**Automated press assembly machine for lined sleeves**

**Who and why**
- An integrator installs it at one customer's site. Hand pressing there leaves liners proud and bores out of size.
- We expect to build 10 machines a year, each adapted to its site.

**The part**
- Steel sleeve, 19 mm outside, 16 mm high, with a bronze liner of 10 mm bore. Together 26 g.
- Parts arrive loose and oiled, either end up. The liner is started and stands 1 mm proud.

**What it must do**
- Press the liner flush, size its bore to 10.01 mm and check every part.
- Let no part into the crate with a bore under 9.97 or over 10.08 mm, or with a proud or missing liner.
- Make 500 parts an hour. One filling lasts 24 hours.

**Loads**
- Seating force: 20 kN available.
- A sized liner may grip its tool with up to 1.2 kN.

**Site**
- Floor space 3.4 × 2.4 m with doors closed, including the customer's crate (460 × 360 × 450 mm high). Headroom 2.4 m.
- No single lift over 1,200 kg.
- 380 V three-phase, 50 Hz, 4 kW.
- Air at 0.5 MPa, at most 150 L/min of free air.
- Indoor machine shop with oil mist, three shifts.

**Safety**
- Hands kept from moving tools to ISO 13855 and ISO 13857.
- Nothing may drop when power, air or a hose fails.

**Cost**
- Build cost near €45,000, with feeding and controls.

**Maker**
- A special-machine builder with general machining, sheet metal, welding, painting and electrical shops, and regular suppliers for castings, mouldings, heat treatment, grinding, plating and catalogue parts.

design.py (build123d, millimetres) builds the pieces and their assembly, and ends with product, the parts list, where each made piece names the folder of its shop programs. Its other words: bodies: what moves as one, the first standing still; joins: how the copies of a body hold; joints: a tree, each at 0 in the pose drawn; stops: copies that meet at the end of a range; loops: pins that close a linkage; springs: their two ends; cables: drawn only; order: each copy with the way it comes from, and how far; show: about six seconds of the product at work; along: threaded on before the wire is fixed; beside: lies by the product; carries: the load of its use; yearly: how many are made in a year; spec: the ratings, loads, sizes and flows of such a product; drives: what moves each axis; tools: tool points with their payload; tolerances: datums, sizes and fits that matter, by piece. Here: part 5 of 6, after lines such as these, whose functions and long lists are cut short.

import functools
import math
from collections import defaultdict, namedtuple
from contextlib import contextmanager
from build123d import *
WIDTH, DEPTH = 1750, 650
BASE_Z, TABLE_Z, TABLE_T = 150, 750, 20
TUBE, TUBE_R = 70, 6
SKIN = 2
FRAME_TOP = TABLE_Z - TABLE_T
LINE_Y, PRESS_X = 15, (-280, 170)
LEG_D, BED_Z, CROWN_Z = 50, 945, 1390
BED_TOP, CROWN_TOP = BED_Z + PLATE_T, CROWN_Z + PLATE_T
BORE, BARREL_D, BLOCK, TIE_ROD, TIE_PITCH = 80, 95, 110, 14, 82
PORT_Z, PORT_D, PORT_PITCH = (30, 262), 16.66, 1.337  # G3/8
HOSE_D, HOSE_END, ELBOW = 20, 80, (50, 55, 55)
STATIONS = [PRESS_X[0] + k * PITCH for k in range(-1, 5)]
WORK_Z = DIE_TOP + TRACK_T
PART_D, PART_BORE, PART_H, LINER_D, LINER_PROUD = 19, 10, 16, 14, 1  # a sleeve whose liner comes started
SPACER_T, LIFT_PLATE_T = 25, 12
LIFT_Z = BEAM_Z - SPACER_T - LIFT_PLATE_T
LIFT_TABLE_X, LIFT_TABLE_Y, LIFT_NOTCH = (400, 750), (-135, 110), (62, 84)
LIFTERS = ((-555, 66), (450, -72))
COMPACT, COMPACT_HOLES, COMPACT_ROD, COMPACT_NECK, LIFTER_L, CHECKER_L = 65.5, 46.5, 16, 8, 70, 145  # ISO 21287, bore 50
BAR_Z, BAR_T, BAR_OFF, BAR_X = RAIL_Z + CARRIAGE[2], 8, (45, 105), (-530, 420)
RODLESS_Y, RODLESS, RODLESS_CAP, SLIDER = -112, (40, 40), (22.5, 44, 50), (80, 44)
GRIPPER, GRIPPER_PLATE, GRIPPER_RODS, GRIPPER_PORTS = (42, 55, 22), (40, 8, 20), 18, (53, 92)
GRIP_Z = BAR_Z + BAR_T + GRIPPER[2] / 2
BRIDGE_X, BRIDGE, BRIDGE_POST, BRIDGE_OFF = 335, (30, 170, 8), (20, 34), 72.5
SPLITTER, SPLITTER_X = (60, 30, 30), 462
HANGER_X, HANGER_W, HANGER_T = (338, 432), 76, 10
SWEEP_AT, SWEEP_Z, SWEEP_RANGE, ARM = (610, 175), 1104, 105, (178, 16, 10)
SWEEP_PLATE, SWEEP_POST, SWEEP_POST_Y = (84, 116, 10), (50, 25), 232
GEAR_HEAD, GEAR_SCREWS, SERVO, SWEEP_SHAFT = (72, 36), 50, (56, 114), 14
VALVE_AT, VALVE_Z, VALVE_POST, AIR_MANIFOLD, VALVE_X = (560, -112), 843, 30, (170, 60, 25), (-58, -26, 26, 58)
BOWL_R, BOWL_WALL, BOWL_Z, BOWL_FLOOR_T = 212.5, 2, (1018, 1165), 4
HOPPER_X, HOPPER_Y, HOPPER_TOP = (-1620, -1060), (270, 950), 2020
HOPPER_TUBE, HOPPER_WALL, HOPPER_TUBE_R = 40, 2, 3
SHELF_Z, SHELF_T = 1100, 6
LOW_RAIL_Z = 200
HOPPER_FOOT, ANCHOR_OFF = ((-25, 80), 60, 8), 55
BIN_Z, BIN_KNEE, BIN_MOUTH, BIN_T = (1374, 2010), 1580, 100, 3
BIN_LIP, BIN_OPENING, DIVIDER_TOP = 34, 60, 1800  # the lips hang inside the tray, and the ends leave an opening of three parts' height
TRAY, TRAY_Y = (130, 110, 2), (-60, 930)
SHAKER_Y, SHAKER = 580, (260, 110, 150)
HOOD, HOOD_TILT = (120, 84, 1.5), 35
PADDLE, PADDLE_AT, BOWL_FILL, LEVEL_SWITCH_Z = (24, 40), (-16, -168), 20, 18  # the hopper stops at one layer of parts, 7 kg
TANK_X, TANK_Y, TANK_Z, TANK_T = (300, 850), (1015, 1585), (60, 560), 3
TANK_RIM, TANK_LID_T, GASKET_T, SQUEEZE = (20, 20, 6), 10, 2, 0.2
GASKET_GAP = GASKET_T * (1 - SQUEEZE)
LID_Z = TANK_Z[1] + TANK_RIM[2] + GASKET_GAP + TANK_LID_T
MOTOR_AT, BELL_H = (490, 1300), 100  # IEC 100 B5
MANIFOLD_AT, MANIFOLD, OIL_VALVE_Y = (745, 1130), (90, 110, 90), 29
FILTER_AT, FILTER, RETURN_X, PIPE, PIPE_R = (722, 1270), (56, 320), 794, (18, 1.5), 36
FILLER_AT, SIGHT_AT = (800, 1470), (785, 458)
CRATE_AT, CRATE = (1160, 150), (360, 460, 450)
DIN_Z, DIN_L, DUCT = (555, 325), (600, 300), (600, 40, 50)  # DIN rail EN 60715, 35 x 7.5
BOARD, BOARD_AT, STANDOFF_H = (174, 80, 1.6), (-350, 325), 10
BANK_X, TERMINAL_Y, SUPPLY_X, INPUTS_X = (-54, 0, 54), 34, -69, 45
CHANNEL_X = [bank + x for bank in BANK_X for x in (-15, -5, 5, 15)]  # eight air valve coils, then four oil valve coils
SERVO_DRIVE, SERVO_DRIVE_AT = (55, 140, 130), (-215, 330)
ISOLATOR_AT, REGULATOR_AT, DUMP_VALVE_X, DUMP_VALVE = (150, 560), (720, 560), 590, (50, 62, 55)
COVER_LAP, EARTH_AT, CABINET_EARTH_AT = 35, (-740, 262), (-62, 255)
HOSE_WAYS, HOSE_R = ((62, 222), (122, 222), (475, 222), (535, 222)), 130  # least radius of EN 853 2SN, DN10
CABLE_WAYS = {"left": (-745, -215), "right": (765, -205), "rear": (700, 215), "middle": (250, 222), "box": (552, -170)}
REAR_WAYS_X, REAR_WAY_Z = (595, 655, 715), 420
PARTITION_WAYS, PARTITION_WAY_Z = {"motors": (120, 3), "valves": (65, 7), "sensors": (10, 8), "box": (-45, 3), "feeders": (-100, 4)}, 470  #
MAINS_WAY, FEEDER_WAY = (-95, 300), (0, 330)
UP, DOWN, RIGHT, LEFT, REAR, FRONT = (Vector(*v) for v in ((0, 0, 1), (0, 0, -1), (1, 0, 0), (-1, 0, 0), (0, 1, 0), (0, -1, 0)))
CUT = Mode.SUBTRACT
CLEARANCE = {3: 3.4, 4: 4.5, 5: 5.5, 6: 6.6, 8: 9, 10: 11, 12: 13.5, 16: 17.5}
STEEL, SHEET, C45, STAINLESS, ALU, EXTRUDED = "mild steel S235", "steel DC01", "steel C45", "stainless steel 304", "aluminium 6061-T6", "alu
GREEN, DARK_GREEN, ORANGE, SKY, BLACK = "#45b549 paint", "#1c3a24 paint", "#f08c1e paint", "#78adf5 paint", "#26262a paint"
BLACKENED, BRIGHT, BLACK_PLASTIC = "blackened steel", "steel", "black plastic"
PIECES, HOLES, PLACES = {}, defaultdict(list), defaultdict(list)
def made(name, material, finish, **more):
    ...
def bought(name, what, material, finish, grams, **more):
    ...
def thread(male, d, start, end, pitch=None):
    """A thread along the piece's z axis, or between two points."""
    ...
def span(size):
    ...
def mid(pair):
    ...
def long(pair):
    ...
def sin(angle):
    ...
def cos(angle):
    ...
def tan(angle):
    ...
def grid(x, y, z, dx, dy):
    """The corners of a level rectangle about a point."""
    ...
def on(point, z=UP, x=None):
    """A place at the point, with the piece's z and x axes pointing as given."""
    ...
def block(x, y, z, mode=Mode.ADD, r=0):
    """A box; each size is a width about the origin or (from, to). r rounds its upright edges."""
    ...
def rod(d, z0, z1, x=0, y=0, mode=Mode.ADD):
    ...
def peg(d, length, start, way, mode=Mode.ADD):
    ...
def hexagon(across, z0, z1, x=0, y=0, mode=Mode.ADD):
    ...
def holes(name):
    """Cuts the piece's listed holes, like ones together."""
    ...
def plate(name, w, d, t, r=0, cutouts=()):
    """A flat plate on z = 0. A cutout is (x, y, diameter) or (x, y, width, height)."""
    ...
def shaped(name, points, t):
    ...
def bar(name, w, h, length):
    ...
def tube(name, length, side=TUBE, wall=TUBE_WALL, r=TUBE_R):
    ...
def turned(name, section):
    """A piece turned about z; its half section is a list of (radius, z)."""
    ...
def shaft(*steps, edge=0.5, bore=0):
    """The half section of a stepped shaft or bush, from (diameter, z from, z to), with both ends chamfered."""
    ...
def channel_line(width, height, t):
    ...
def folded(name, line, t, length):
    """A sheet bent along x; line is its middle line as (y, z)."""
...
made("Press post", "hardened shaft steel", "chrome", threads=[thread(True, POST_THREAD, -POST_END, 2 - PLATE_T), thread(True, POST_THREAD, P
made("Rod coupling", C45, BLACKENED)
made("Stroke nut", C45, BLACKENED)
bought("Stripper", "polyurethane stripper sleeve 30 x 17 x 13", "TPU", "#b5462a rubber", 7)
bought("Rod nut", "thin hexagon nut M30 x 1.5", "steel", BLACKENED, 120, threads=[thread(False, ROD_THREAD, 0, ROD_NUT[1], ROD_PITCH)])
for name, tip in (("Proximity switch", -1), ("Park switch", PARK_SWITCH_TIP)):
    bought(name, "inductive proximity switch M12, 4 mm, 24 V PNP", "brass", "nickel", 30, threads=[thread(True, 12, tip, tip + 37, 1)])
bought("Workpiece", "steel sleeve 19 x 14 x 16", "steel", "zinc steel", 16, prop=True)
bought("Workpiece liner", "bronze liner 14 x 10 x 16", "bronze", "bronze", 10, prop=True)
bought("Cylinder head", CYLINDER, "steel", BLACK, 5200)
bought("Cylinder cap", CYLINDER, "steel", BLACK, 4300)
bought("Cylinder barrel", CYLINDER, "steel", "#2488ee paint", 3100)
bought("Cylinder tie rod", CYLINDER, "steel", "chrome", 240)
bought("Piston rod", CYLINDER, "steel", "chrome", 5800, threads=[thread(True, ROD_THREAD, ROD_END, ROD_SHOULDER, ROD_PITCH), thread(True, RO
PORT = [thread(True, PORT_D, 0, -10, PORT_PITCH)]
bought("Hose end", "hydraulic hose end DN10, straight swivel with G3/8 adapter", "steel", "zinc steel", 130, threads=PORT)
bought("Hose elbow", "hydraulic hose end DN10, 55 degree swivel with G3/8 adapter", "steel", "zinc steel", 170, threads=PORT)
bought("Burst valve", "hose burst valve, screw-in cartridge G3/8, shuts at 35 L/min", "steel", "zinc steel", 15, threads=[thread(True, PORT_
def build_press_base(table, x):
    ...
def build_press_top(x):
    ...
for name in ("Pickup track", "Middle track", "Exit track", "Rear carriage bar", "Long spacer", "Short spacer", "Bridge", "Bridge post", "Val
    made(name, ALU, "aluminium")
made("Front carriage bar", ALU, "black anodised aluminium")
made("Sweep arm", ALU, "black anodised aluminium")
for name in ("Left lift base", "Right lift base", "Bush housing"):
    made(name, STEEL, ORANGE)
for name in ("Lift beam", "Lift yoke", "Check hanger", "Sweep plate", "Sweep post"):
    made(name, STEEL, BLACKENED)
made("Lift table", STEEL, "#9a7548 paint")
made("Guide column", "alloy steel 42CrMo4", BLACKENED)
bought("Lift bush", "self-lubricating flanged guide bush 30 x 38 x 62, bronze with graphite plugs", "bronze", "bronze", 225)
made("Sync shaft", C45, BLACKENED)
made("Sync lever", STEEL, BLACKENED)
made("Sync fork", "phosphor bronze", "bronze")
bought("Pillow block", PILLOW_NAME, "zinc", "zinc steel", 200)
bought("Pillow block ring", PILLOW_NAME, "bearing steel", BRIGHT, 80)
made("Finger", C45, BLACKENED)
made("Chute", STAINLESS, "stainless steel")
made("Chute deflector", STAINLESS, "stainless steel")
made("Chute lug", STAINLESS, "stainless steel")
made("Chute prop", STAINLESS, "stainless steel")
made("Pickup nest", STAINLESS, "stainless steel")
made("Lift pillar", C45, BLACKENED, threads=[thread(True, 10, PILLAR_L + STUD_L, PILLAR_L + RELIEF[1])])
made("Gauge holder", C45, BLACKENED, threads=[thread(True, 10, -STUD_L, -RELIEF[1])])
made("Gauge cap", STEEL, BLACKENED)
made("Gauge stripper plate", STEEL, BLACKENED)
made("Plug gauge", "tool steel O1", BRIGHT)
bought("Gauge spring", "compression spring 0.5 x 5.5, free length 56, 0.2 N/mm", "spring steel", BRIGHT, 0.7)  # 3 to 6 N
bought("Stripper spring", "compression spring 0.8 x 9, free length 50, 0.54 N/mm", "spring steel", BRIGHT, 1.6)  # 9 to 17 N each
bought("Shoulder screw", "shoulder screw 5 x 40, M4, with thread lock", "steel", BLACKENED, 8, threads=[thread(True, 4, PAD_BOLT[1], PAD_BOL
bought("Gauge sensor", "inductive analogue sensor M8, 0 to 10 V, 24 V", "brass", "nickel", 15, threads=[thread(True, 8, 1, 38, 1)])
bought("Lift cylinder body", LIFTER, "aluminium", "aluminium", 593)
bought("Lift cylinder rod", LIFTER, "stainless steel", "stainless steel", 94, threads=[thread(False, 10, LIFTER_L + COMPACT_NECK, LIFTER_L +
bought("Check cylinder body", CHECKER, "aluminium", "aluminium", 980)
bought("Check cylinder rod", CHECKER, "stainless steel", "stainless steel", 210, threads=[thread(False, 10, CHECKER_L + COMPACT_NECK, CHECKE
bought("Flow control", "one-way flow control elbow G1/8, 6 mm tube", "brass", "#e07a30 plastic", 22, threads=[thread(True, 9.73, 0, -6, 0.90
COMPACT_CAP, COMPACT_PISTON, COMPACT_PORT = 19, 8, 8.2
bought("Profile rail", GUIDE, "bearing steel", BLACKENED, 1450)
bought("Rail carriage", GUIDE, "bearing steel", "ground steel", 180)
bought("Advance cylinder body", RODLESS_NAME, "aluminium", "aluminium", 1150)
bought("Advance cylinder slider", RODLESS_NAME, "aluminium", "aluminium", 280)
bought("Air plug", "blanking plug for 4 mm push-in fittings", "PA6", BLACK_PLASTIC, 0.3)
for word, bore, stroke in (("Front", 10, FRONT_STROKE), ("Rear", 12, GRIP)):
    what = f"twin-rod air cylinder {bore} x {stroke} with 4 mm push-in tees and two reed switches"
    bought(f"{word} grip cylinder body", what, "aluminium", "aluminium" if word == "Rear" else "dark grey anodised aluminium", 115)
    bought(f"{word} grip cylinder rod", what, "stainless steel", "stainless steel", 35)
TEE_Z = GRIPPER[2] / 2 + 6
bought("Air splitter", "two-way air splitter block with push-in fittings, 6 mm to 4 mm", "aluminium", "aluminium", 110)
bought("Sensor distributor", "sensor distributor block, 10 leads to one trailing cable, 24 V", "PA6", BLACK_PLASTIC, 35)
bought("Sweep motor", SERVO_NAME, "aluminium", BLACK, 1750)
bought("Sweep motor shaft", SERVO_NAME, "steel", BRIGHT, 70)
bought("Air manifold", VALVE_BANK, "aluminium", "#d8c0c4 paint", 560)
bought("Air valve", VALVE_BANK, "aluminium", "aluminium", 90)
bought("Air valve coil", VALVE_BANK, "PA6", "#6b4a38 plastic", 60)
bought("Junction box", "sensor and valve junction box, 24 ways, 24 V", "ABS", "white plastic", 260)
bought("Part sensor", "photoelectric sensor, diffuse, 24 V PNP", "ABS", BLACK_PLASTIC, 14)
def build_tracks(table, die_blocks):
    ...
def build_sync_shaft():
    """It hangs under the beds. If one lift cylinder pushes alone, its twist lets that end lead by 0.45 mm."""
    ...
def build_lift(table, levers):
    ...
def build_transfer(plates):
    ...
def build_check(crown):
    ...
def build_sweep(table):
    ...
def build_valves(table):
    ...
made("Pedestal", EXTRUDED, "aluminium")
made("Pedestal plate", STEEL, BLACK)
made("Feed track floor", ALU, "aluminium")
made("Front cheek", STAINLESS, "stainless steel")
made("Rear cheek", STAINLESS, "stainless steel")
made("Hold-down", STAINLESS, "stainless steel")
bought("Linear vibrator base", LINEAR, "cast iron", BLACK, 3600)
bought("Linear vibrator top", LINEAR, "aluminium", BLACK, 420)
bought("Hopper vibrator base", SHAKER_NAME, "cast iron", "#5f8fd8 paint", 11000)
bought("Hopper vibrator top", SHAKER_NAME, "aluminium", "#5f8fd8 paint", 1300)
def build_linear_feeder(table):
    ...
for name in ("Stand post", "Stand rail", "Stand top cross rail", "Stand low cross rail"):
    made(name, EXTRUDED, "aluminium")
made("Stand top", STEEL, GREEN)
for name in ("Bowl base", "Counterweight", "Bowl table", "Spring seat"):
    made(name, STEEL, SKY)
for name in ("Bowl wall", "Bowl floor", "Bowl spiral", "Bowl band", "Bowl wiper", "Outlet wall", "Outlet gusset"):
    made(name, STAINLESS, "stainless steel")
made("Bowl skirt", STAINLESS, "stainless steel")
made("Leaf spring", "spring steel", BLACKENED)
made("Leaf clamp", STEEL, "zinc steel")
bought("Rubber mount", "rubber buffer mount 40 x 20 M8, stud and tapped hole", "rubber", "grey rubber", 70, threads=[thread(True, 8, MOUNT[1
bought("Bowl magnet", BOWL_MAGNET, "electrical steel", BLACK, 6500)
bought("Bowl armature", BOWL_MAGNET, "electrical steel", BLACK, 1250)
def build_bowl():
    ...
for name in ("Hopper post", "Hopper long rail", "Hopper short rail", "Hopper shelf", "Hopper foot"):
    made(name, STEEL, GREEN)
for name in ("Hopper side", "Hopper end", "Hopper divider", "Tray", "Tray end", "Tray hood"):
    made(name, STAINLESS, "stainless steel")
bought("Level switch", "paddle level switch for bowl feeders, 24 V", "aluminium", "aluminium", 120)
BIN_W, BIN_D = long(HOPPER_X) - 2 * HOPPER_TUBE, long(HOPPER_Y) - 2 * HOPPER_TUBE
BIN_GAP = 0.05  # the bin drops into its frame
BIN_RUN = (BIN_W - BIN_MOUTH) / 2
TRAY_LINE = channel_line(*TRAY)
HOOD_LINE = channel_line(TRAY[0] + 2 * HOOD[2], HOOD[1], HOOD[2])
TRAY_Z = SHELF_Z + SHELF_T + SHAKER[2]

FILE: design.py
def make_hopper_end():
    half = [(BIN_MOUTH / 2 + 1, TRAY_Z + TRAY[2] + BIN_OPENING), (BIN_MOUTH / 2 + 1, BIN_Z[0] - 2), (BIN_W / 2 - BIN_GAP, BIN_KNEE - 2), (BIN_W / 2 - BIN_GAP, BIN_Z[1])]
    return shaped("Hopper end", [*half, *[(-x, z) for x, z in half[::-1]]], BIN_T)


def make_hopper_divider():
    """It ties the two sides together in the middle of the bin."""
    inside, rise = BIN_W / 2 - BIN_T - 2 * BIN_GAP, BIN_T / 2 * math.tan(math.atan2(BIN_RUN, BIN_KNEE - BIN_Z[0]) / 2)
    half = [(inside - BIN_RUN, BIN_Z[0] + rise), (inside, BIN_KNEE + rise), (inside, DIVIDER_TOP)]
    with BuildPart() as divider:
        with BuildSketch() as plan:
            Polygon(*half, *[(-x, z) for x, z in half[::-1]], align=None)
            fillet(plan.vertices(), 5)
        extrude(amount=BIN_T)
    return divider.part


def make_tray():
    return folded("Tray", TRAY_LINE, TRAY[2], long(TRAY_Y))


def make_tray_end():
    return plate("Tray end", TRAY[0], TRAY[1], TRAY[2], r=4)


def make_tray_hood():
    return folded("Tray hood", HOOD_LINE, HOOD[2], HOOD[0])


def make_hopper_foot():
    return plate("Hopper foot", *HOPPER_FOOT, r=5)


def make_level_switch():
    """Its lug lies on the tray's wall, x = 0; the paddle hangs in the bowl."""
    (x, y), (w, h) = PADDLE_AT, PADDLE
    low = BOWL_Z[0] + 2 + BOWL_FLOOR_T + BOWL_FILL - TRAY_Z - LEVEL_SWITCH_Z
    with BuildPart() as switch:
        block((-4, 0), 28, 24)
        peg(6, 30, (-2, 0, -8), LEFT)
        peg(6, -y - 10, (-30, 3, -8), FRONT)
        block((-50, -10), (y - 7, y + 23), (-24, 0), r=2)
        rod(4, low + h, -24, x, y)
        block((x - w / 2, x + w / 2), (y - 1, y + 1), (low, low + h))
        holes("Level switch")
    return switch.part


def build_hopper():
    half = HOPPER_TUBE / 2
    x, xs, ys = mid(HOPPER_X), (HOPPER_X[0] + half, HOPPER_X[1] - half), (HOPPER_Y[0] + half, HOPPER_Y[1] - half)
    levels = (LOW_RAIL_Z, SHELF_Z - half, HOPPER_TOP - half)
    with aside("hopper", UP, 600):
        posts, short = {}, {}
        for v, y in zip(SIDES, ys):
            with aside(f"hopper end frame {v + 2}", REAR * v):
                posts[-1, v] = put("Hopper post", (xs[0], y, HOPPER_FOOT[2]))
                short[v] = put_all("Hopper short rail", [on((xs[0] + half, y, z), RIGHT) for z in levels], RIGHT)
                posts[1, v] = put("Hopper post", (xs[1], y, HOPPER_FOOT[2]), RIGHT)
                for u in SIDES:
                    join("weld", posts[u, v], *short[v])
            if v < 0:
                rails = {u: put_all("Hopper long rail", [on((column, ys[0] + half, z), REAR) for z in levels], REAR) for u, column in zip(SIDES, xs)}
            for u in SIDES:
                join("weld", posts[u, v], *rails[u])
        shelf = put("Hopper shelf", (x, mid(HOPPER_Y), SHELF_Z), FRONT, 700)
        join("weld", shelf, short[-1][1], short[1][1])
        with aside("hopper bin", UP, 720):
            ends = [put("Hopper end", on((x, ys[0] + half + BIN_T + BIN_GAP, 0), FRONT))]
            walls = [put("Hopper side", on((x + u * (BIN_W / 2 - BIN_GAP), mid(HOPPER_Y) - u * (BIN_D / 2 - BIN_T - BIN_GAP), BIN_KNEE), LEFT * u, REAR * u), REAR) for u in SIDES]
            ends.append(put("Hopper end", on((x, ys[1] - half - BIN_GAP, 0), FRONT), REAR))
            for end in (*ends, put("Hopper divider", on((x, mid(HOPPER_Y) + BIN_T / 2, 0), FRONT), UP, 700)):
                join("weld", end, *walls)
        for u, wall, end in zip(SIDES, walls, ends):
            join("weld", wall, rails[u][2])
            join("weld", end, short[u][2])
        for (u, v), post in posts.items():
            sole = put("Hopper foot", on((xs[u > 0], ys[v > 0], 0), UP, RIGHT * u), DOWN, 30)
            join("weld", sole, post)
            drill(sole, (xs[u > 0] + u * ANCHOR_OFF, ys[v > 0], HOPPER_FOOT[2]), DOWN, 12, HOPPER_FOOT[2])  # for an M10 floor anchor, set on site
        deck = SHELF_Z + SHELF_T
        with aside("tray", REAR, 1050):
            with aside("tray weldment"):
                pan = put("Tray", on((x, TRAY_Y[1], TRAY_Z), UP, FRONT), body="tray")
                join("weld", put("Tray end", on((x, TRAY_Y[1], TRAY_Z + TRAY[1] / 2), REAR), REAR, body="tray"), pan)
            base, head = put_unit(["Hopper vibrator base", ("Hopper vibrator top", "tray")], on((x, SHAKER_Y, deck), UP, FRONT), DOWN)
            bolt("Button", 6, 12, grid(x, SHAKER_Y, TRAY_Z + TRAY[2], 70, SHAKER[0] - 60), DOWN, [(pan, TRAY[2])], (head, 30), locked=True)
        bolt("Cap", 6, 16, grid(x, SHAKER_Y, deck + 8, SHAKER[1] + 14, SHAKER[0]), DOWN, [(base, 8)], (shelf, SHELF_T), locked=True)
        pivot = Vector(x, TRAY_Y[0] + 50, TRAY_Z + TRAY[1] - 32)
        along, inward = Vector(0, -cos(HOOD_TILT), -sin(HOOD_TILT)), Vector(0, sin(HOOD_TILT), -cos(HOOD_TILT))
        hood = put("Tray hood", on(pivot - inward * (HOOD[1] - 14) - along * 20, inward, along), -inward, 100, "tray")
        for u in SIDES:
            bolt("Button", 4, 10, [pivot + RIGHT * u * (TRAY[0] / 2 + HOOD[2])], LEFT * u, [(hood, HOOD[2]), (pan, TRAY[2])], nuts=True)
        spot = Vector(x - TRAY[0] / 2, TRAY_Y[0] + 110, TRAY_Z + LEVEL_SWITCH_Z)
        switch = put("Level switch", spot, LEFT, 20, "tray")
        bolt("Cap", 4, 12, [spot + Vector(-4, v * 7, 5) for v in SIDES], RIGHT, [(switch, 4), (pan, TRAY[2])], nuts=True)


# Power unit
for name in ("Tank trough", "Tank front", "Tank rear", "Tank baffle", "Tank rim", "Tank skid", "Tank lid", "Drain boss"):
    made(name, STEEL, DARK_GREEN)
made("Tank gasket", "rubber NBR", "black rubber")
made("Oil manifold", STEEL, BLACKENED)
made("Return pipe", STAINLESS, "stainless steel")
PUMP_MOTOR = "IEC induction motor 100L B5, 3 kW, 1430 rpm, 230/400 V"
bought("IEC motor housing", PUMP_MOTOR, "aluminium", "#46566e paint", 18480)
bought("IEC motor cowl", PUMP_MOTOR, "mild steel", "#46566e paint", 630)
bought("IEC motor shaft", PUMP_MOTOR, C45, BRIGHT, 1890, threads=[thread(False, 10, 60, 40)])
bought("Bell housing", "bell housing 250 for IEC 100 and pump flange 80", "aluminium", "#46566e paint", 2300)
bought("Pump coupling", "jaw coupling 28 to 20, keyed", "aluminium", "aluminium", 420)
PUMP = "hydraulic variable vane pump 16 cm3, pressure compensator set to 70 bar, flange ISO 3019-2 80 B4"
bought("Vane pump", PUMP, "cast iron", BLACK, 5600)  # it strokes back while the valves are centred, so the oil stays cool
bought("Vane pump shaft", PUMP, "steel", BRIGHT, 290)
QUARTER, CAVITY = (13.16, 1.337), (19.05, 1.588, 12.7, 30)  # G1/4; cartridge cavity SAE 08: 3/4-16 thread, sealing bore, depth
bought("Hose tail", "hose tail G1/4 for 9 mm return hose, with clamp", "steel", "zinc steel", 35, threads=[thread(True, QUARTER[0], 0, -10, QUARTER[1])])
PUMP_SCREWS, TAIL_END, FILTER_PORTS, SPILL_X, FILLER_SCREW_R, SIGHT_BOLTS = 72.8, 36, 22, -29, 36.5, 127
bought("Suction strainer", "suction strainer 100 um on a G3/4 pipe", "steel", "zinc steel", 450, threads=[thread(True, 26.44, 0, 14, 1.814)])
OIL_VALVE = "hydraulic solenoid valve 4/3, ISO 4401-03, with pilot check plate, 24 V DC 30 W"
bought("Oil valve", OIL_VALVE, "cast iron", BLACK, 2900)
bought("Relief valve", "hydraulic relief valve cartridge SAE 08, set to 85 bar", "steel", "zinc steel", 220, threads=[thread(True, CAVITY[0], 0, -10, CAVITY[1])])
bought("Oil gauge", "pressure gauge 63, 0 to 160 bar, with pressure switch, on a G3/8 elbow stem", "steel", "chrome", 420, threads=PORT)
bought("Return filter", "return line filter 10 um, 60 L/min", "aluminium", "aluminium", 1100)
bought("Filler neck", "filler neck with strainer, flange 83, six holes on 73", "steel", "chrome", 110, threads=[thread(True, 45, 38, 24, 2)])
bought("Filler cap", "breather cap 70", "steel", "chrome", 110, threads=[thread(False, 45, 24, 40, 2)])
SIGHT = "oil level gauge 127 with thermometer and hollow bolts M10"
bought("Sight gauge frame", SIGHT, "aluminium", "chrome", 170, threads=[thread(True, 10, (0, y, 0), (0, y, -15)) for y in span(SIGHT_BOLTS)])
SIGHT_WINDOW = (28, 96, (10, 14))
bought("Sight gauge seal", "flat seal 10 x 22 x 2", "rubber NBR", "black rubber", 1)
bought("Sight gauge window", SIGHT, "PC", "#b9803c plastic", 20)
bought("Drain plug", "screw plug M16 x 1.5 with seal", "steel", "zinc steel", 40, threads=[thread(True, 16, 0, -12, 1.5)])
bought("Crate", "stacking crate 460 x 360 x 450", "PP", "#3c62f0 plastic", 3200, prop=True)
TANK_W, TANK_D, TANK_H = long(TANK_X), long(TANK_Y), long(TANK_Z)
TANK_LINE = channel_line(TANK_W, TANK_H, TANK_T)
TANK_TOP = (TANK_W + 2 * TANK_RIM[0], TANK_D + 2 * TANK_RIM[0])
TANK_MOUTH = (TANK_W - 2 * TANK_RIM[1], TANK_D - 2 * TANK_RIM[1])
SKID = (TANK_Z[0], 3, 5)
FILTER_TOP, PIPE_IN, PIPE_RISE, PIPE_DOWN = LID_Z + FILTER[1], 20, 40, 400


def make_tank_trough():
    return folded("Tank trough", TANK_LINE, TANK_T, TANK_D - 2 * TANK_T)


def make_tank_front():
    return plate("Tank front", TANK_W, TANK_H, TANK_T, r=TANK_T)


def make_tank_rear():
    return plate("Tank rear", TANK_W, TANK_H, TANK_T, r=TANK_T)


def make_tank_baffle():
    return plate("Tank baffle", TANK_D - 100, 260, TANK_T, r=5)


def make_tank_rim():
    return plate("Tank rim", *TANK_TOP, TANK_RIM[2], r=8, cutouts=[(0, 0, *TANK_MOUTH)])


def make_tank_gasket():
    return plate("Tank gasket", *TANK_TOP, GASKET_T, r=8, cutouts=[(0, 0, *TANK_MOUTH)])


def make_tank_lid():
    x, y = MANIFOLD_AT[0] - mid(TANK_X), MANIFOLD_AT[1] - mid(TANK_Y)  # a window for the fittings under the manifold
    return plate("Tank lid", *TANK_TOP, TANK_LID_T, r=8, cutouts=[(x, y, 40, 101), (x + SPILL_X / 2, y, 22 - SPILL_X, 24)])


def make_tank_skid():
    return tube("Tank skid", TANK_W - 20, *SKID)


def make_oil_manifold():
    return bar("Oil manifold", *MANIFOLD)


def make_return_pipe():
    top = PIPE_IN + PIPE_RISE
    with BuildPart() as pipe:
        with BuildLine() as path:
            Line((0, 0, 0), (0, 0, top))
            ThreePointArc((0, 0, top), (PIPE_R, 0, top + PIPE_R), (2 * PIPE_R, 0, top))
            Line((2 * PIPE_R, 0, top), (2 * PIPE_R, 0, top - PIPE_RISE - FILTER[1] - PIPE_DOWN))
        with BuildSketch():
            Circle(PIPE[0] / 2)
            Circle(PIPE[0] / 2 - PIPE[1], mode=CUT)
        sweep(path=path.line)
    return pipe.part


def make_bell_housing():
    r = IEC_MOTOR_P / 2
    return turned("Bell housing", [(40.05, -30), (70, -30), (70, 0), (r, 0), (r, 12), (80, 12), (96, BELL_H - 16), (r, BELL_H - 16), (r, BELL_H), (90, BELL_H), (90, BELL_H - 6), (66, 12), (58, -15), (40.05, -15)])


def make_pump_coupling():
    with BuildPart() as coupling:
        add(turned("Pump coupling", [(9.99, -5), (30, -5), (30, 94), (13.99, 94), (13.99, 36), (9.99, 36)]))
        block(IEC_MOTOR_F, (-17.3, 0), (36, 94), CUT)  # keyways
        block(6, (-12.8, 0), (-5, 36), CUT)
    return coupling.part


def make_vane_pump():
    with BuildPart() as pump:
        block(100, 100, (-14, 0), r=12)
        rod(84, -115, -14)
        rod(80, 0, 6)
        peg(26, 20, (36, 0, -65), RIGHT)  # outlet
        peg(36, 70, (-30, 0, -65), LEFT)  # compensator
        rod(20.1, -60, 6, mode=CUT)
        holes("Vane pump")
    return pump.part


def make_vane_pump_shaft():
    with BuildPart() as pump_shaft:
        rod(20, -60, 52)
        block(6, (-12.5, 0), (27, 50))
    return pump_shaft.part


DRAIN_BOSS_SECTION = shaft((30, 0, 14))


def make_drain_boss():
    return turned("Drain boss", DRAIN_BOSS_SECTION)


def make_suction_strainer():
    with BuildPart() as strainer:
        rod(26.44, -200, 14)
        rod(64, -330, -200)
    return strainer.part


OIL_VALVE_H = 88
VALVE_SCREWS = ((-21.5, -15.5), (19, -16.25), (19, 16.25), (-21.5, 15.5))  # ISO 4401-03, from the middle of P and T
VALVE_PORTS = {"P": (0, -10.4), "T": (0, 10.4), "A": (-8.8, 0), "B": (8.7, 0)}  # seen onto the manifold: P, A, T, B clockwise


def make_oil_valve():
    with BuildPart() as valve:
        block(72, 46, (0, 38), r=3)  # pilot check plate
        block(68, 45, (38, OIL_VALVE_H), r=3)
        peg(42, 190, (-95, 0, 63), RIGHT)
        for x in ((-80, -50), (50, 80)):
            block(x, 28, (63, 112), r=2)  # plugs
        for x, y in VALVE_PORTS.values():
            rod(7, 0, 30, x, y, CUT)
        holes("Oil valve")
    return valve.part


def make_relief_valve():
    with BuildPart() as valve:
        rod(CAVITY[0], -10, 0)
        rod(CAVITY[2] - 0.04, 2 - CAVITY[3], -10)  # its nose seals between the gallery and the spill
        hexagon(24, 0, 26)
        rod(10, 26, 48)
        rod(26, 48, 60)
    return valve.part


def make_oil_gauge():
    with BuildPart() as gauge:
        rod(PORT_D, -10, 0)
        hexagon(22, 0, 10)
        rod(14, 10, 47)
        peg(12, 170, (0, 0, 40), RIGHT)
        peg(63, 28, (200, -14, 40), REAR)
    return gauge.part


def make_return_filter():
    with BuildPart() as canister:
        block(FILTER[0] + 4, FILTER[0] + 36, (0, 8), r=6)
        rod(FILTER[0], 8, FILTER[1] - 24)
        hexagon(30, FILTER[1] - 24, FILTER[1])
        rod(46, -30, 0)
        rod(PIPE[0], FILTER[1] - PIPE_IN, FILTER[1], mode=CUT)
        holes("Return filter")
    return canister.part


def make_filler_cap():
    with BuildPart() as cap:
        rod(70, 24, 52)
        fillet(cap.edges().sort_by(Axis.Z)[-1], 8)
        rod(45, 24, 40, mode=CUT)
    return cap.part


def make_filler_neck():
    return turned("Filler neck", [(0, -80), (23, -80), (23, 0), (41.5, 0), (41.5, 3), (22.5, 3), (22.5, 38), (20, 38), (20, -78), (0, -78)])


def make_hose_tail():
    with BuildPart() as tail:
        rod(QUARTER[0], -10, 0)
        hexagon(17, 0, 8)
        rod(15, 8, TAIL_END)
        rod(7, -10, TAIL_END, mode=CUT)
    return tail.part


def make_sight_gauge_seal():
    return turned("Sight gauge seal", [(5, 0), (11, 0), (11, GASKET_T), (5, GASKET_T)])


def make_sight_gauge_frame():
    with BuildPart() as frame:
        with BuildSketch():
            SlotOverall(160, 44, rotation=90)
        extrude(amount=16)
        block(22, 90, (10, 16), CUT)
        block(*SIGHT_WINDOW, CUT)
        for y in span(SIGHT_BOLTS):
            hexagon(17, 16, 21, 0, y)
            rod(10, -15, 0, 0, y)
    return frame.part


def make_sight_gauge_window():
    with BuildPart() as window:
        block(*SIGHT_WINDOW)
    return window.part


def make_drain_plug():
    with BuildPart() as plug:
        rod(16, -12, 0)
        hexagon(22, 0, 8)
    return plug.part


def make_crate():
    w, d, h = CRATE
    with BuildPart() as crate:
        block(w - 24, d - 24, (0, h), r=10)
        for z in ((0, 20), (h - 62, h - 56), (h - 12, h)):
            block(w, d, z, r=12)
        for x in (-135, -105, 105, 135):
            block((x - 2, x + 2), d, (0, h))
        for x in (-55, 0, 55):
            block((x - 2, x + 2), d, (h - 60, h))
        for y in (-185, -90, 0, 90, 185):
            block(w, (y - 2, y + 2), (0, h))
        block(w - 30, d - 30, (4, h), CUT, r=8)
    return crate.part


def port(copy, at, way, depth):
    """A G3/8 port with its passage."""
    drill(copy, at, way, PORT_D, 12, "tap", False, PORT_PITCH)
    drill(copy, at, way, 9, depth, through=False)


def hose_tail(copy, at):
    drill(copy, at, UP, QUARTER[0], 12, "tap", False, QUARTER[1])
    put("Hose tail", on(at, DOWN), DOWN, 20)

def build_power_unit():
    x, y, z = mid(TANK_X), mid(TANK_Y), mid(TANK_Z)
    under = LID_Z - TANK_LID_T
    with aside("power unit", UP, 100):
        trough = put("Tank trough", on((x, TANK_Y[0] + TANK_T, TANK_Z[0]), UP, REAR))
        join("weld", put("Tank baffle", on((x + 60, y, TANK_Z[0] + TANK_T + 130), RIGHT), UP, 500), trough)
        front = put("Tank front", on((x, TANK_Y[0] + TANK_T, z), FRONT), FRONT)
        rear = put("Tank rear", on((x, TANK_Y[1] - TANK_T, z), REAR), REAR)
        rim = put("Tank rim", (x, y, TANK_Z[1]))
        join("weld", trough, front, rear, rim, *put_all("Tank skid", [on((TANK_X[0] + 10, y + v * (TANK_D / 2 - 70), TANK_Z[0] / 2), RIGHT) for v in SIDES], DOWN))
        join("weld", rim, front, rear)
        spot = Vector(x - 100, TANK_Y[1], TANK_Z[0] + 20)
        drill(rear, spot, FRONT, 18, TANK_T)
        boss = put("Drain boss", on(spot, REAR), REAR, 20)
        join("weld", boss, rear)
        drill(boss, spot + REAR * 14, FRONT, 16, 14, "tap", True, 1.5)
        put("Drain plug", on(spot + REAR * 14, REAR), REAR, 20)
        spot = Vector(SIGHT_AT[0], TANK_Y[0], SIGHT_AT[1])
        bolts, sunk = [spot + UP * z for z in span(SIGHT_BOLTS)], (GASKET_T - GASKET_GAP) / 2
        for point in bolts:
            drill(front, point, REAR, 10.5, TANK_T)
        put_all("Sight gauge seal", [on(p + REAR * sunk, FRONT) for p in bolts], FRONT, 20)
        put_unit(["Sight gauge frame", "Sight gauge window"], on(spot + FRONT * GASKET_GAP, FRONT), FRONT, 30)
        with then(REAR * 30, UP * 250):
            put_all("Nut M10", [on(p + REAR * TANK_T, REAR) for p in bolts], REAR, 20)
        gasket = put("Tank gasket", (x, y, under - GASKET_T + sunk))
        with aside("tank lid", UP, 520):
            lid = put("Tank lid", (x, y, under))
            sheet = (lid, TANK_LID_T)
            drill(lid, (*MOTOR_AT, LID_Z), DOWN, 170, TANK_LID_T)
            bell = put("Bell housing", (*MOTOR_AT, LID_Z), UP, 50)
            for way in (RIGHT, REAR, LEFT, FRONT):
                with then(way * 60):
                    bolt("Cap", 8, 20, [Vector(*MOTOR_AT, LID_Z + 12) + way * 112], DOWN, [(bell, 12)], sheet)
            pump, pump_shaft = put_unit(["Vane pump", ("Vane pump shaft", "pump")], (*MOTOR_AT, LID_Z - 30), DOWN, 80)
            bolt("Cap", 8, 25, grid(*MOTOR_AT, LID_Z - 44, PUMP_SCREWS, PUMP_SCREWS), UP, [(pump, 14)], (bell, 15), locked=True)
            drill(pump, (*MOTOR_AT, LID_Z - 145), UP, 26.44, 16, "tap", False, 1.814)
            put("Suction strainer", (*MOTOR_AT, LID_Z - 145), DOWN, 30)
            coupling = put("Pump coupling", (*MOTOR_AT, LID_Z), UP, 120, "pump")
            motor, _, motor_shaft = put_unit(["IEC motor housing", "IEC motor cowl", ("IEC motor shaft", "pump")], on((*MOTOR_AT, LID_Z + BELL_H), DOWN), UP, 100)
            join("press", coupling, pump_shaft, motor_shaft)
            bolt("Cap", 12, 25, grid(*MOTOR_AT, LID_Z + BELL_H + IEC_MOTOR_LA, IEC_MOTOR_BOLTS * cos(45), IEC_MOTOR_BOLTS * cos(45)), DOWN, [(motor, IEC_MOTOR_LA)], (bell, 16))
            build_manifold(lid)
            drill(lid, (*FILTER_AT, LID_Z), DOWN, 48, TANK_LID_T)
            canister = put("Return filter", (*FILTER_AT, LID_Z), UP, 50)
            bolt("Cap", 6, 16, grid(*FILTER_AT, LID_Z + 8, 0, FILTER[0] + 20), DOWN, [(canister, 8)], sheet)
            for x_off in span(FILTER_PORTS):
                hose_tail(canister, Vector(FILTER_AT[0] + x_off, FILTER_AT[1], LID_Z - 30))
            drill(lid, (RETURN_X, FILTER_AT[1], LID_Z), DOWN, PIPE[0] + 1, TANK_LID_T)
            join("crimp", put("Return pipe", (*FILTER_AT, FILTER_TOP - PIPE_IN), UP, 450), canister)  # the cutting ring of the filter's outlet, which a nut tightens
            drill(lid, (*FILLER_AT, LID_Z), DOWN, 48, TANK_LID_T)
            filler = put("Filler neck", (*FILLER_AT, LID_Z))
            bolt("Cap", 5, 10, [Vector(*FILLER_AT, LID_Z + 3) + Vector(cos(angle), sin(angle)) * FILLER_SCREW_R for angle in range(0, 360, 60)], DOWN, [(filler, 3)], sheet)
            put("Filler cap", (*FILLER_AT, LID_Z), UP, 30)
        w, d = TANK_TOP[0] - TANK_RIM[0], TANK_TOP[1] - TANK_RIM[0]
        spots = [*grid(x, y, LID_Z, w, d), *grid(x, y, LID_Z, w, 0), *grid(x, y, LID_Z, 0, d)]
        bolt("Cap", 6, 20, spots, DOWN, [sheet, (None, GASKET_GAP)], (rim, TANK_RIM[2]))
        for spot in spots:
            drill(gasket, (*spot[:2], under + sunk), DOWN, CLEARANCE[6], GASKET_T)


SERVICE_Z, GALLERY_Z = (66, 34), 30  # the ports of the near and the far passage


def build_manifold(lid):
    centre, (w, d, h) = Vector(*MANIFOLD_AT, LID_Z), MANIFOLD
    manifold = put("Oil manifold", centre)
    bolt("Cap", 8, 25, grid(*MANIFOLD_AT, LID_Z - TANK_LID_T, w - 22, d - 22), UP, [(lid, TANK_LID_T)], (manifold, h))
    drill(manifold, centre, UP, PORT_D, 12, "tap", False, PORT_PITCH)
    drill(manifold, centre, UP, 14, GALLERY_Z + 14, through=False)
    put("Hose end", on(centre, DOWN), DOWN, 30)
    spill = centre + RIGHT * SPILL_X  # the relief valve's way back to the tank
    drill(manifold, spill, UP, 7, GALLERY_Z, through=False)
    hose_tail(manifold, spill)
    for v in SIDES:  # the valves face each other, so that their P ports lie next to the inlet
        face = centre + UP * h + REAR * v * OIL_VALVE_Y
        spots = {key: face + Vector(px, py) * v for key, (px, py) in VALVE_PORTS.items()}
        aim = centre + UP * (GALLERY_Z + 6) + REAR * v * 6 - spots["P"]
        drill(manifold, spots["P"] - aim.normalized() * 2, aim.normalized(), 7, round(aim.length) + 2, through=False)
        for start, way in ((spots["T"], DOWN), (spots["T"] + DOWN * h, UP)):  # drilled from both sides
            drill(manifold, start, way, 7, h / 2 + 1, through=False)
        hose_tail(manifold, spots["T"] + DOWN * h)
        for key in "AB":
            level = SERVICE_Z[spots[key].X > centre.X]
            drill(manifold, spots[key], DOWN, 7, h - level, through=False)
            mouth = centre + UP * level + REAR * v * OIL_VALVE_Y + LEFT * w / 2
            port(manifold, mouth, RIGHT, round(spots[key].X - mouth.X))
            put("Hose end", on(mouth, LEFT), LEFT, 20)
        valve = put("Oil valve", on(face, UP, RIGHT * v))
        bolt("Cap", 5, 90, [face + Vector(px, py) * v + UP * OIL_VALVE_H for px, py in VALVE_SCREWS], DOWN, [(valve, OIL_VALVE_H)], (manifold, h), sunk=7)
    left, right = (centre + Vector(x, 0, GALLERY_Z) for x in span(w))
    drill(manifold, left, RIGHT, CAVITY[0], 12, "tap", False, CAVITY[1])
    drill(manifold, left, RIGHT, CAVITY[2], CAVITY[3], "ream", False)
    drill(manifold, left, RIGHT, 9, w / 2 - 4, through=False)
    put("Relief valve", on(left, LEFT, UP), LEFT, 35)
    port(manifold, right, LEFT, w / 2 - 4)
    put("Oil gauge", on(right, RIGHT, UP), RIGHT, 20)


def lay_workpieces(stations):
    """Press 1 pushes the liner home, press 2 drives a mandrel through it to size it, and the plug gauge tries its bore."""
    for k, (x, rest) in enumerate(stations):
        with aside(f"workpiece {k + 1}", UP, 30):
            sleeve = put("Workpiece", (x, LINE_Y, WORK_Z))
            join("press", put("Workpiece liner", (x, LINE_Y, WORK_Z + (LINER_PROUD if k == 0 else 0)), UP, 30), sleeve)
        join("rests", sleeve, rest)


# The order of assembly
for size in ("M5x6", "M6x10"):
    PIECES[f"Set screw {size}"] = {"bought": f"ISO4026 {size}"}
TABLE, STUDS, CORNERS, REAR_RAILS = build_cabinet()
build_electrics(STUDS, CORNERS)
fit_latches()
DIE_BLOCKS = [build_press_base(TABLE, x) for x in PRESS_X]
LIFT_PLATES = build_lift(TABLE, build_sync_shaft())
build_valves(TABLE)
build_tracks(TABLE, DIE_BLOCKS)
build_transfer(LIFT_PLATES)
lay_workpieces(zip(STATIONS, ("Pickup track-1", "Die-1", "Middle track-1", "Die-2", "Exit track-1")))
CROWNS = [build_press_top(x) for x in PRESS_X]
build_check(CROWNS[1])
build_sweep(TABLE)
build_curtain(TABLE)
build_guard(TABLE)
build_panel()
build_linear_feeder(TABLE)
close_cabinet(*REAR_RAILS)
build_bowl()
build_hopper()
build_power_unit()
put("Crate", (*CRATE_AT, 0), RIGHT)
for name, listed in HOLES.items():
    tapped = [thread(False, h.d, h.at, Vector(h.at) + Vector(h.along) * h.depth, h.pitch) for h in listed if h.kind == "tap"]
    if tapped:
        PIECES[name]["threads"] = PIECES[name].get("threads", []) + tapped


# Hoses, tubes and cables
# Each cable holds all the cores of its load, earth included; clips, ties and the tees in the lift's tubes are left out
CABLES = []
HOSE, CORD, SIGNAL, ORANGE_TUBE, BLUE_TUBE, RED_TUBE, EARTH = "black rubber", "black plastic", "grey plastic", "#f2672a plastic", "#3fa0e8 plastic", "#c8402a plastic", "#9bc53d plastic"


def run(radius, *corners):
    """Straight runs with round corners. A corner is a point on the frame, or (body, point)."""
    corners = [(c[0], Vector(c[1])) if isinstance(c, tuple) and isinstance(c[0], str) else ("frame", Vector(c)) for c in corners]
    legs = [b - a for (_, a), (_, b) in zip(corners, corners[1:])]
    points = [(*corners[0], legs[0])]
    cuts = [0, *(radius * tan(before.get_angle(after) / 2) for before, after in zip(legs, legs[1:])), 0]
    room = [min(1, 0.97 * leg.length / max(a + b, 0.1)) for leg, a, b in zip(legs, cuts, cuts[1:])]
    for k, (before, after) in enumerate(zip(legs, legs[1:])):
        body, corner = corners[k + 1]
        cut = cuts[k + 1] * min(room[k:k + 2])
        points += [(body, corner - before.normalized() * cut, before), (body, corner + after.normalized() * cut, after)] if cut > 0.5 else []
    return [*points, (*corners[-1], legs[-1])]


def swing(start, way, *points):
    """A free bow that leaves this way and passes through the points; the last only steers it."""
    points = [Vector(p) for p in (start, *points)]
    return [("frame", points[0], way), *(("frame", p, (p - a).normalized() + (b - p).normalized()) for a, p, b in zip(points, points[1:], points[2:]))]


def cable(d, finish, *corners, bow=(), radius=None):
    points = [*bow, *run(radius or 4 * d, *corners)]
    CABLES.append({"d": d, "finish": finish, "through": [[body, [round(v, 2) for v in p], [round(v, 4) for v in way.normalized()]] for body, p, way in points]})


def terminal(name, off, side=1):
    """A terminal on top of (1) or under (-1) a unit on a DIN rail."""
    x, _, h, deep = DEVICES[name]
    return Vector(x + off, BACKPLATE_Y - deep / 2, DIN_Z[name == "Terminal row"] + side * h / 2)


def to_terminal(start, name, off, side=1, reach=40):
    """The corners from a point under the table, past the front of the backplate, to a terminal."""
    end = terminal(name, off, side)
    z, lane = end.Z + side * reach, BACKPLATE_Y - 170
    return [start, (start.X, lane - 60, z), (end.X, lane, z), (end.X, end.Y, z), end]


def partition_way(name, k):
    """The corners right and left of the partition, for the k-th cable of a grommet."""
    y, count = PARTITION_WAYS[name]
    return [Vector(PARTITION_X + x, y + 8 * cos(360 * k / count), PARTITION_WAY_Z + 8 * sin(360 * k / count)) for x in (110, -80)]


def across_to_terminal(way, k, name, off, side=1, reach=40):
    """The corners from the right bay, through the partition, to a terminal."""
    end = terminal(name, off, side)
    z = end.Z + side * reach
    return [*partition_way(way, k), (end.X, BACKPLATE_Y - 170, z), (end.X, end.Y, z), end]


def board_terminal(x, side):
    """The corners that lead into a terminal at the upper (1) or lower (-1) edge of the valve driver board."""
    end = Vector(BOARD_AT[0] + x, BACKPLATE_Y - STANDOFF_H - BOARD[2] - 4, BOARD_AT[1] + side * TERMINAL_Y)
    return [end + Vector(0, -60, side * 35), end + UP * side * 35, end]


def table_way(name, dx=0, dy=0):
    """The corners above and under a way through the table."""
    x, y = CABLE_WAYS[name]
    return Vector(x + dx, y + dy, TABLE_Z + 45), Vector(x + dx, y + dy, FRAME_TOP - TUBE - 30)


def rear_way(k, dx=0, dz=0, reach=90):
    """The corners inside and outside a grommet of the rear cover."""
    return [Vector(REAR_WAYS_X[k] + dx, DEPTH / 2 + v * reach, REAR_WAY_Z + dz) for v in SIDES]


def lay_hoses():
    straight, slant, angle = ELBOW
    rise = Vector(cos(angle), 0, sin(angle))
    bows = (((-107, 60, 1692), (-72, 150, 1560), (-40, 222, 1330), (122, 222, 980)), ((-112, 45, 1595), (-108, 120, 1610), (-110, 205, 1450), (-85, 222, 1280), (62, 222, 980)),
            ((355, 45, 1765), (402, 100, 1680), (442, 165, 1520), (468, 212, 1300), (475, 222, 1070)), ((356, 45, 1575), (410, 95, 1585), (480, 160, 1490), (515, 208, 1340), (524, 222, 1130), (535, 222, 930)))
    for k, bow in enumerate(bows):
        press, top = k // 2, k % 2 == 0
        mouth = Vector(PRESS_X[press] + BLOCK / 2, LINE_Y, CROWN_TOP + PORT_Z[top])
        start, way = (mouth + RIGHT * HOSE_END, RIGHT) if k == 0 else (mouth + RIGHT * straight + rise * slant, rise)
        x, y, _ = bow[-1]
        end = Vector(MANIFOLD_AT[0] - MANIFOLD[0] / 2 - HOSE_END, MANIFOLD_AT[1] + OIL_VALVE_Y * (1 if press == 0 else -1), LID_Z + SERVICE_Z[top])
        lane = end.X - 2 * HOSE_R - 30 + 45 * k  # straight down through the right bay, along the floor, and up in front of the tank
        cable(HOSE_D, HOSE, (x, y, 900), (x, y, HOSE_D / 2), (lane, 780, HOSE_D / 2), (lane, 780, end.Z), (lane, end.Y, end.Z), end, bow=swing(start, way, *bow, (x, y, 900)), radius=HOSE_R)
    outlet, inlet = Vector(MOTOR_AT[0] + 56, MOTOR_AT[1], LID_Z - 95), Vector(*MANIFOLD_AT, LID_Z - HOSE_END)
    cable(HOSE_D, HOSE, outlet, outlet + RIGHT * 155, (770, 1500, 200), (inlet.X, inlet.Y, 130), inlet, radius=HOSE_R)
    spill = Vector(MANIFOLD_AT[0] + SPILL_X, MANIFOLD_AT[1], LID_Z - TAIL_END)
    cable(14, HOSE, spill, spill + DOWN * 300)  # the relief valve's oil goes in under the surface
    for v in SIDES:  # tank ports to the return filter
        start = Vector(MANIFOLD_AT[0], MANIFOLD_AT[1] + v * (OIL_VALVE_Y + VALVE_PORTS["T"][1]), LID_Z - TAIL_END)
        end, z = Vector(FILTER_AT[0] - v * FILTER_PORTS / 2, FILTER_AT[1], LID_Z - 30 - TAIL_END), LID_Z - 125 + 10 * v
        corners = [(start.X + 70, start.Y + 60, z)] if v < 0 else []
        cable(14, HOSE, start, (start.X, start.Y, z), *corners, (end.X, end.Y, z), end, radius=45)


def lay_air_tubes():
    x, y = VALVE_AT
    top = VALVE_Z + AIR_MANIFOLD[2] + 40
    check, lift, grip, advance = ([Vector(x + off, y + v * 10, top) for v in SIDES] for off in VALVE_X)
    outlet = Vector(REGULATOR_AT[0] - 50, COVER_FACE + 30, REGULATOR_AT[1])
    supply = outlet + RIGHT * 100
    cable(10, ORANGE_TUBE, (supply.X - 500, 640, 5), (supply.X - 100, 560, 5), (supply.X + 45, 420, 5), (supply.X + 45, supply.Y, 120), supply + RIGHT * 45, supply)
    dump = [Vector(DUMP_VALVE_X + x, outlet.Y, outlet.Z) for x in span(DUMP_VALVE[0])]
    cable(10, ORANGE_TUBE, outlet, dump[1])
    inside, outside = rear_way(2, reach=120)
    above, under = table_way("right", 0, 9)
    inlet = Vector(x + AIR_MANIFOLD[0] / 2 + 16, y, VALVE_Z + AIR_MANIFOLD[2] / 2)
    cable(10, ORANGE_TUBE, dump[0], dump[0] + LEFT * 50, dump[0] + Vector(-50, 100, -50), outside, inside, (under.X, under.Y, 520), above, inlet + RIGHT * 45, inlet)
    for k in (0, 1):
        z = LIFT_Z - (COMPACT_PORT, LIFTER_L - COMPACT_PORT)[k]
        right = Vector(LIFTERS[1][0] + 20, LIFTERS[1][1] - COMPACT / 2 - 11, z)
        left = Vector(LIFTERS[0][0] - 20, LIFTERS[0][1] + COMPACT / 2 + 11, z)
        tee = lift[k] + UP * 14
        cable(6, BLUE_TUBE, lift[k], lift[k] + UP * (70 - 30 * k), (lift[k].X + 10, -215, 960 - 20 * k), (right.X + 30, -215, z - 15), ("lift", right + RIGHT * 30), ("lift", right))
        lane, low = -55 + 14 * k, TABLE_Z + 50 + 12 * k
        cable(6, ORANGE_TUBE, tee, (tee.X - 12, -28 + 7 * k, tee.Z + 10), (tee.X - 24, -28 + 7 * k, 850), (400, lane + 20, 830), (170, lane, low), (-60, lane + 40, low + 40), (-300, lane, low), (-470, 100 + 14 * k, low), (left.X - 60, left.Y, low + 20), ("lift", left + LEFT * (55 - 20 * k)), ("lift", left), radius=60)
        cap = Vector(LIFT_TABLE_X[k] + (2 * k - 1) * 11, RODLESS_Y - 20, LIFT_Z + LIFT_PLATE_T + RODLESS[1] / 2)
        cable(6, "#c9b79c plastic", advance[k], advance[k] + UP * 45, (advance[k].X + 40 * (2 * k - 1), -190, 955), ("lift", cap + FRONT * 55), ("lift", cap))
        into = Vector(SPLITTER_X + 16 * k - 8, LINE_Y - BRIDGE_OFF, BAR_Z + BAR_T + SPLITTER[2] + 12)
        cable(6, BLUE_TUBE, grip[k], grip[k] + UP * 40, (grip[k].X + 130, -175 - 8 * k, 935), (700 + 10 * k, -235, 880), (575 + 10 * k, -215, 950), ("carriage", (into.X + 75, -185, 1060)), ("carriage", (into.X + 55, -150, 1165)), ("carriage", into + UP * 45), ("carriage", into), radius=50)
        tees = GRIP_Z + TEE_Z
        block_y = LINE_Y - BRIDGE_OFF + (9 - 18 * k)
        front_y, rear_y = (LINE_Y + v * GRIPPER_PORTS[k] for v in SIDES)
        cable(4, BLUE_TUBE, *(("carriage", p) for p in ((SPLITTER_X - SPLITTER[0] / 2, block_y, tees), (STATIONS[4] + 30, block_y, tees), (STATIONS[4] + 18, front_y, tees), (STATIONS[0] - 6, front_y, tees))))
        turn = SPLITTER_X - 22 + 10 * k
        cable(4, BLUE_TUBE, *(("carriage", p) for p in ((turn, LINE_Y - BRIDGE_OFF + SPLITTER[1] / 2, tees - 4), (turn, -20, tees - 4), (turn, 20, tees + 12), (turn, rear_y, tees), (STATIONS[0] - 6, rear_y, tees))))
        flow = Vector(STATIONS[4] + COMPACT / 2 + 11, LINE_Y + 20, CROWN_Z - HANGER_T - (COMPACT_PORT, CHECKER_L - COMPACT_PORT)[k])
        cable(6, RED_TUBE, check[k], check[k] + UP * (62 - 22 * k), (check[k].X + 20, -40, top + 55 - 15 * k), (520 - 12 * k, 165, 930), (415 - 10 * k, 190, 1000), (420 - 10 * k, 185, 1170), flow + REAR * (70 - 20 * k), flow, radius=40)

def lay_power():
    gland = Vector(MAINS_WAY[0], SKIN_Y, MAINS_WAY[1])
    isolator = Vector(SKIN - SKIN_X + 35, ISOLATOR_AT[0], ISOLATOR_AT[1])
    cable(12, CORD, (gland.X - 400, 760, 6), (gland.X - 100, 700, 6), (gland.X, 560, 6), gland + REAR * 130, gland + FRONT * 260, (isolator.X + 120, gland.Y - 260, 400), isolator + DOWN * 150, isolator + DOWN * 35, radius=70)
    breaker = terminal("Circuit breaker", 0)
    cable(9, CORD, isolator + UP * 35, isolator + UP * 78, (breaker.X, breaker.Y, isolator.Z + 78), breaker)
    earth = Vector(EARTH_AT[0], BACKPLATE_Y - 6, EARTH_AT[1])
    stud = Vector(CABINET_EARTH_AT[0], SKIN_Y - SKIN - 8, CABINET_EARTH_AT[1])
    blocks = [terminal("Terminal row", off, -1) for off in (-118, -104)]
    cable(4, EARTH, blocks[0], blocks[0] + DOWN * 22, earth + RIGHT * 5)
    cable(4, EARTH, gland + Vector(6, -40, 0), gland + Vector(33, -40, 0), stud + UP * 30, stud + UP * 5)
    cable(4, EARTH, stud + LEFT * 5, stud + LEFT * 30, (stud.X - 30, 120, 232), (blocks[1].X, 120, 232), (blocks[1].X, blocks[1].Y, 232), blocks[1])
    links = ((8, ("Circuit breaker", 14), ("Pump contactor", -10), -1, 48), (6, ("Circuit breaker", -20), ("Supply breaker", 0), -1, 26),
             (6, ("Circuit breaker", -8), ("Servo breaker", 0), -1, 33), (6, ("Circuit breaker", 3), ("Feeder breaker", 0), -1, 40),
             (6, ("Supply breaker", 0), ("Power supply", -18), 1, 50), (6, ("Feeder breaker", 0), ("Feeder contactor", 0), 1, 40),
             (5, ("Power supply", 12), ("Fuse row", 0), 1, 22), (5, ("Fuse row", -9), ("Safety relay", 0), -1, 40), (5, ("Fuse row", 9), ("PLC", -100), -1, 46),
             (4, ("Safety relay", -6), ("Pump contactor", 12), -1, 36), (4, ("Safety relay", -9), ("Feeder contactor", 16), -1, 30))
    for d, (source, a), (load, b), side, reach in links:
        start, end = terminal(source, a, side), terminal(load, b, side)
        z = start.Z + side * reach
        cable(d, CORD if d > 5 else "blue plastic", start, (start.X, start.Y, z), (end.X, end.Y, z), end)
    for d, start, x in ((8, terminal("PLC", -40, -1), INPUTS_X), (5, terminal("Safety relay", 6, -1), SUPPLY_X)):
        cable(d, "blue plastic", start, start + DOWN * 35, (BOARD_AT[0] + x, 200, 455), *board_terminal(x, 1))
    servo = Vector(SERVO_DRIVE_AT[0], BACKPLATE_Y - SERVO_DRIVE[2], SERVO_DRIVE_AT[1])
    for d, source, side, z in ((7, ("Servo breaker", 0), 1, 10), (5, ("PLC", 60), -1, 50), (4, ("Safety relay", 9), -1, 30)):  # supply, commands and safe torque off
        start = terminal(*source, side)
        cable(d, CORD if d > 5 else SIGNAL, start, start + UP * side * 38, (start.X, 110, start.Z + side * 42), (servo.X, 90, servo.Z + z), servo + UP * z)
    for k, z in enumerate((62, 88)):  # servo motor and encoder
        socket = Vector(SWEEP_AT[0], SWEEP_AT[1] + SERVO[0] / 2 + 10, SWEEP_Z + SWEEP_PLATE[2] + GEAR_HEAD[1] + z)
        above, under = table_way("rear", 12 * k - 6)
        cable(7, CORD, socket, socket + REAR * (45 + 12 * k), (above.X, 255, 1080), above + UP * 100, under, (under.X - 40, 130, 500), *partition_way("motors", k), (servo.X, 70, servo.Z - 20 - 25 * k), servo + DOWN * (20 + 25 * k))
    box = Vector(MOTOR_AT[0] + IEC_MOTOR_BOX / 2 + 3, MOTOR_AT[1] - 120, LID_Z + BELL_H + 115)
    inside, outside = rear_way(0, reach=190)
    cable(11, CORD, box, box + RIGHT * 50, (outside.X, 950, 740), outside, inside, *across_to_terminal("motors", 2, "Pump contactor", 0, -1, 38), radius=45)
    for k, (u, v) in enumerate((u, v) for u in SIDES for v in SIDES):  # oil valve coils
        plug = Vector(MANIFOLD_AT[0] + u * 65, MANIFOLD_AT[1] + v * OIL_VALVE_Y, LID_Z + MANIFOLD[2] + 112)
        inside, outside = rear_way(1, 6 * k - 9, 0)
        ends = board_terminal(CHANNEL_X[8 + k], -1)
        cable(5, CORD, plug, plug + UP * 30, (plug.X - 40, plug.Y - 10, plug.Z + 30), (plug.X - 60, 1050, plug.Z + 20), (outside.X, 930, 640), outside + REAR * 80, inside + FRONT * 150, *partition_way("valves", k), (ends[0].X, 60, ends[0].Z), *ends, radius=40)
    stem = Vector(MANIFOLD_AT[0] + MANIFOLD[0] / 2 + 40, MANIFOLD_AT[1] - 6, LID_Z + GALLERY_Z + 40)
    inside, outside = rear_way(1, -4, -8)
    cable(4, SIGNAL, stem, stem + FRONT * 160, outside + REAR * 60, inside + FRONT * 150, *across_to_terminal("valves", 4, "PLC", 100, -1, 30))
    switch = Vector(REGULATOR_AT[0] - 50, COVER_FACE + 45, REGULATOR_AT[1] - 12)
    inside, outside = rear_way(1, 4, -8, 60)
    cable(4, SIGNAL, switch, switch + LEFT * 30, outside + REAR * 30, inside + FRONT * 180, *across_to_terminal("valves", 5, "PLC", 92, -1, 30))
    coil = Vector(DUMP_VALVE_X, COVER_FACE + 45, REGULATOR_AT[1] + DUMP_VALVE[1] / 2 + 18)
    inside, outside = rear_way(1, 0, 8, 150)
    cable(5, CORD, coil, coil + REAR * 100, outside, inside + FRONT * 90, *across_to_terminal("valves", 6, "Safety relay", 3, -1, 30))
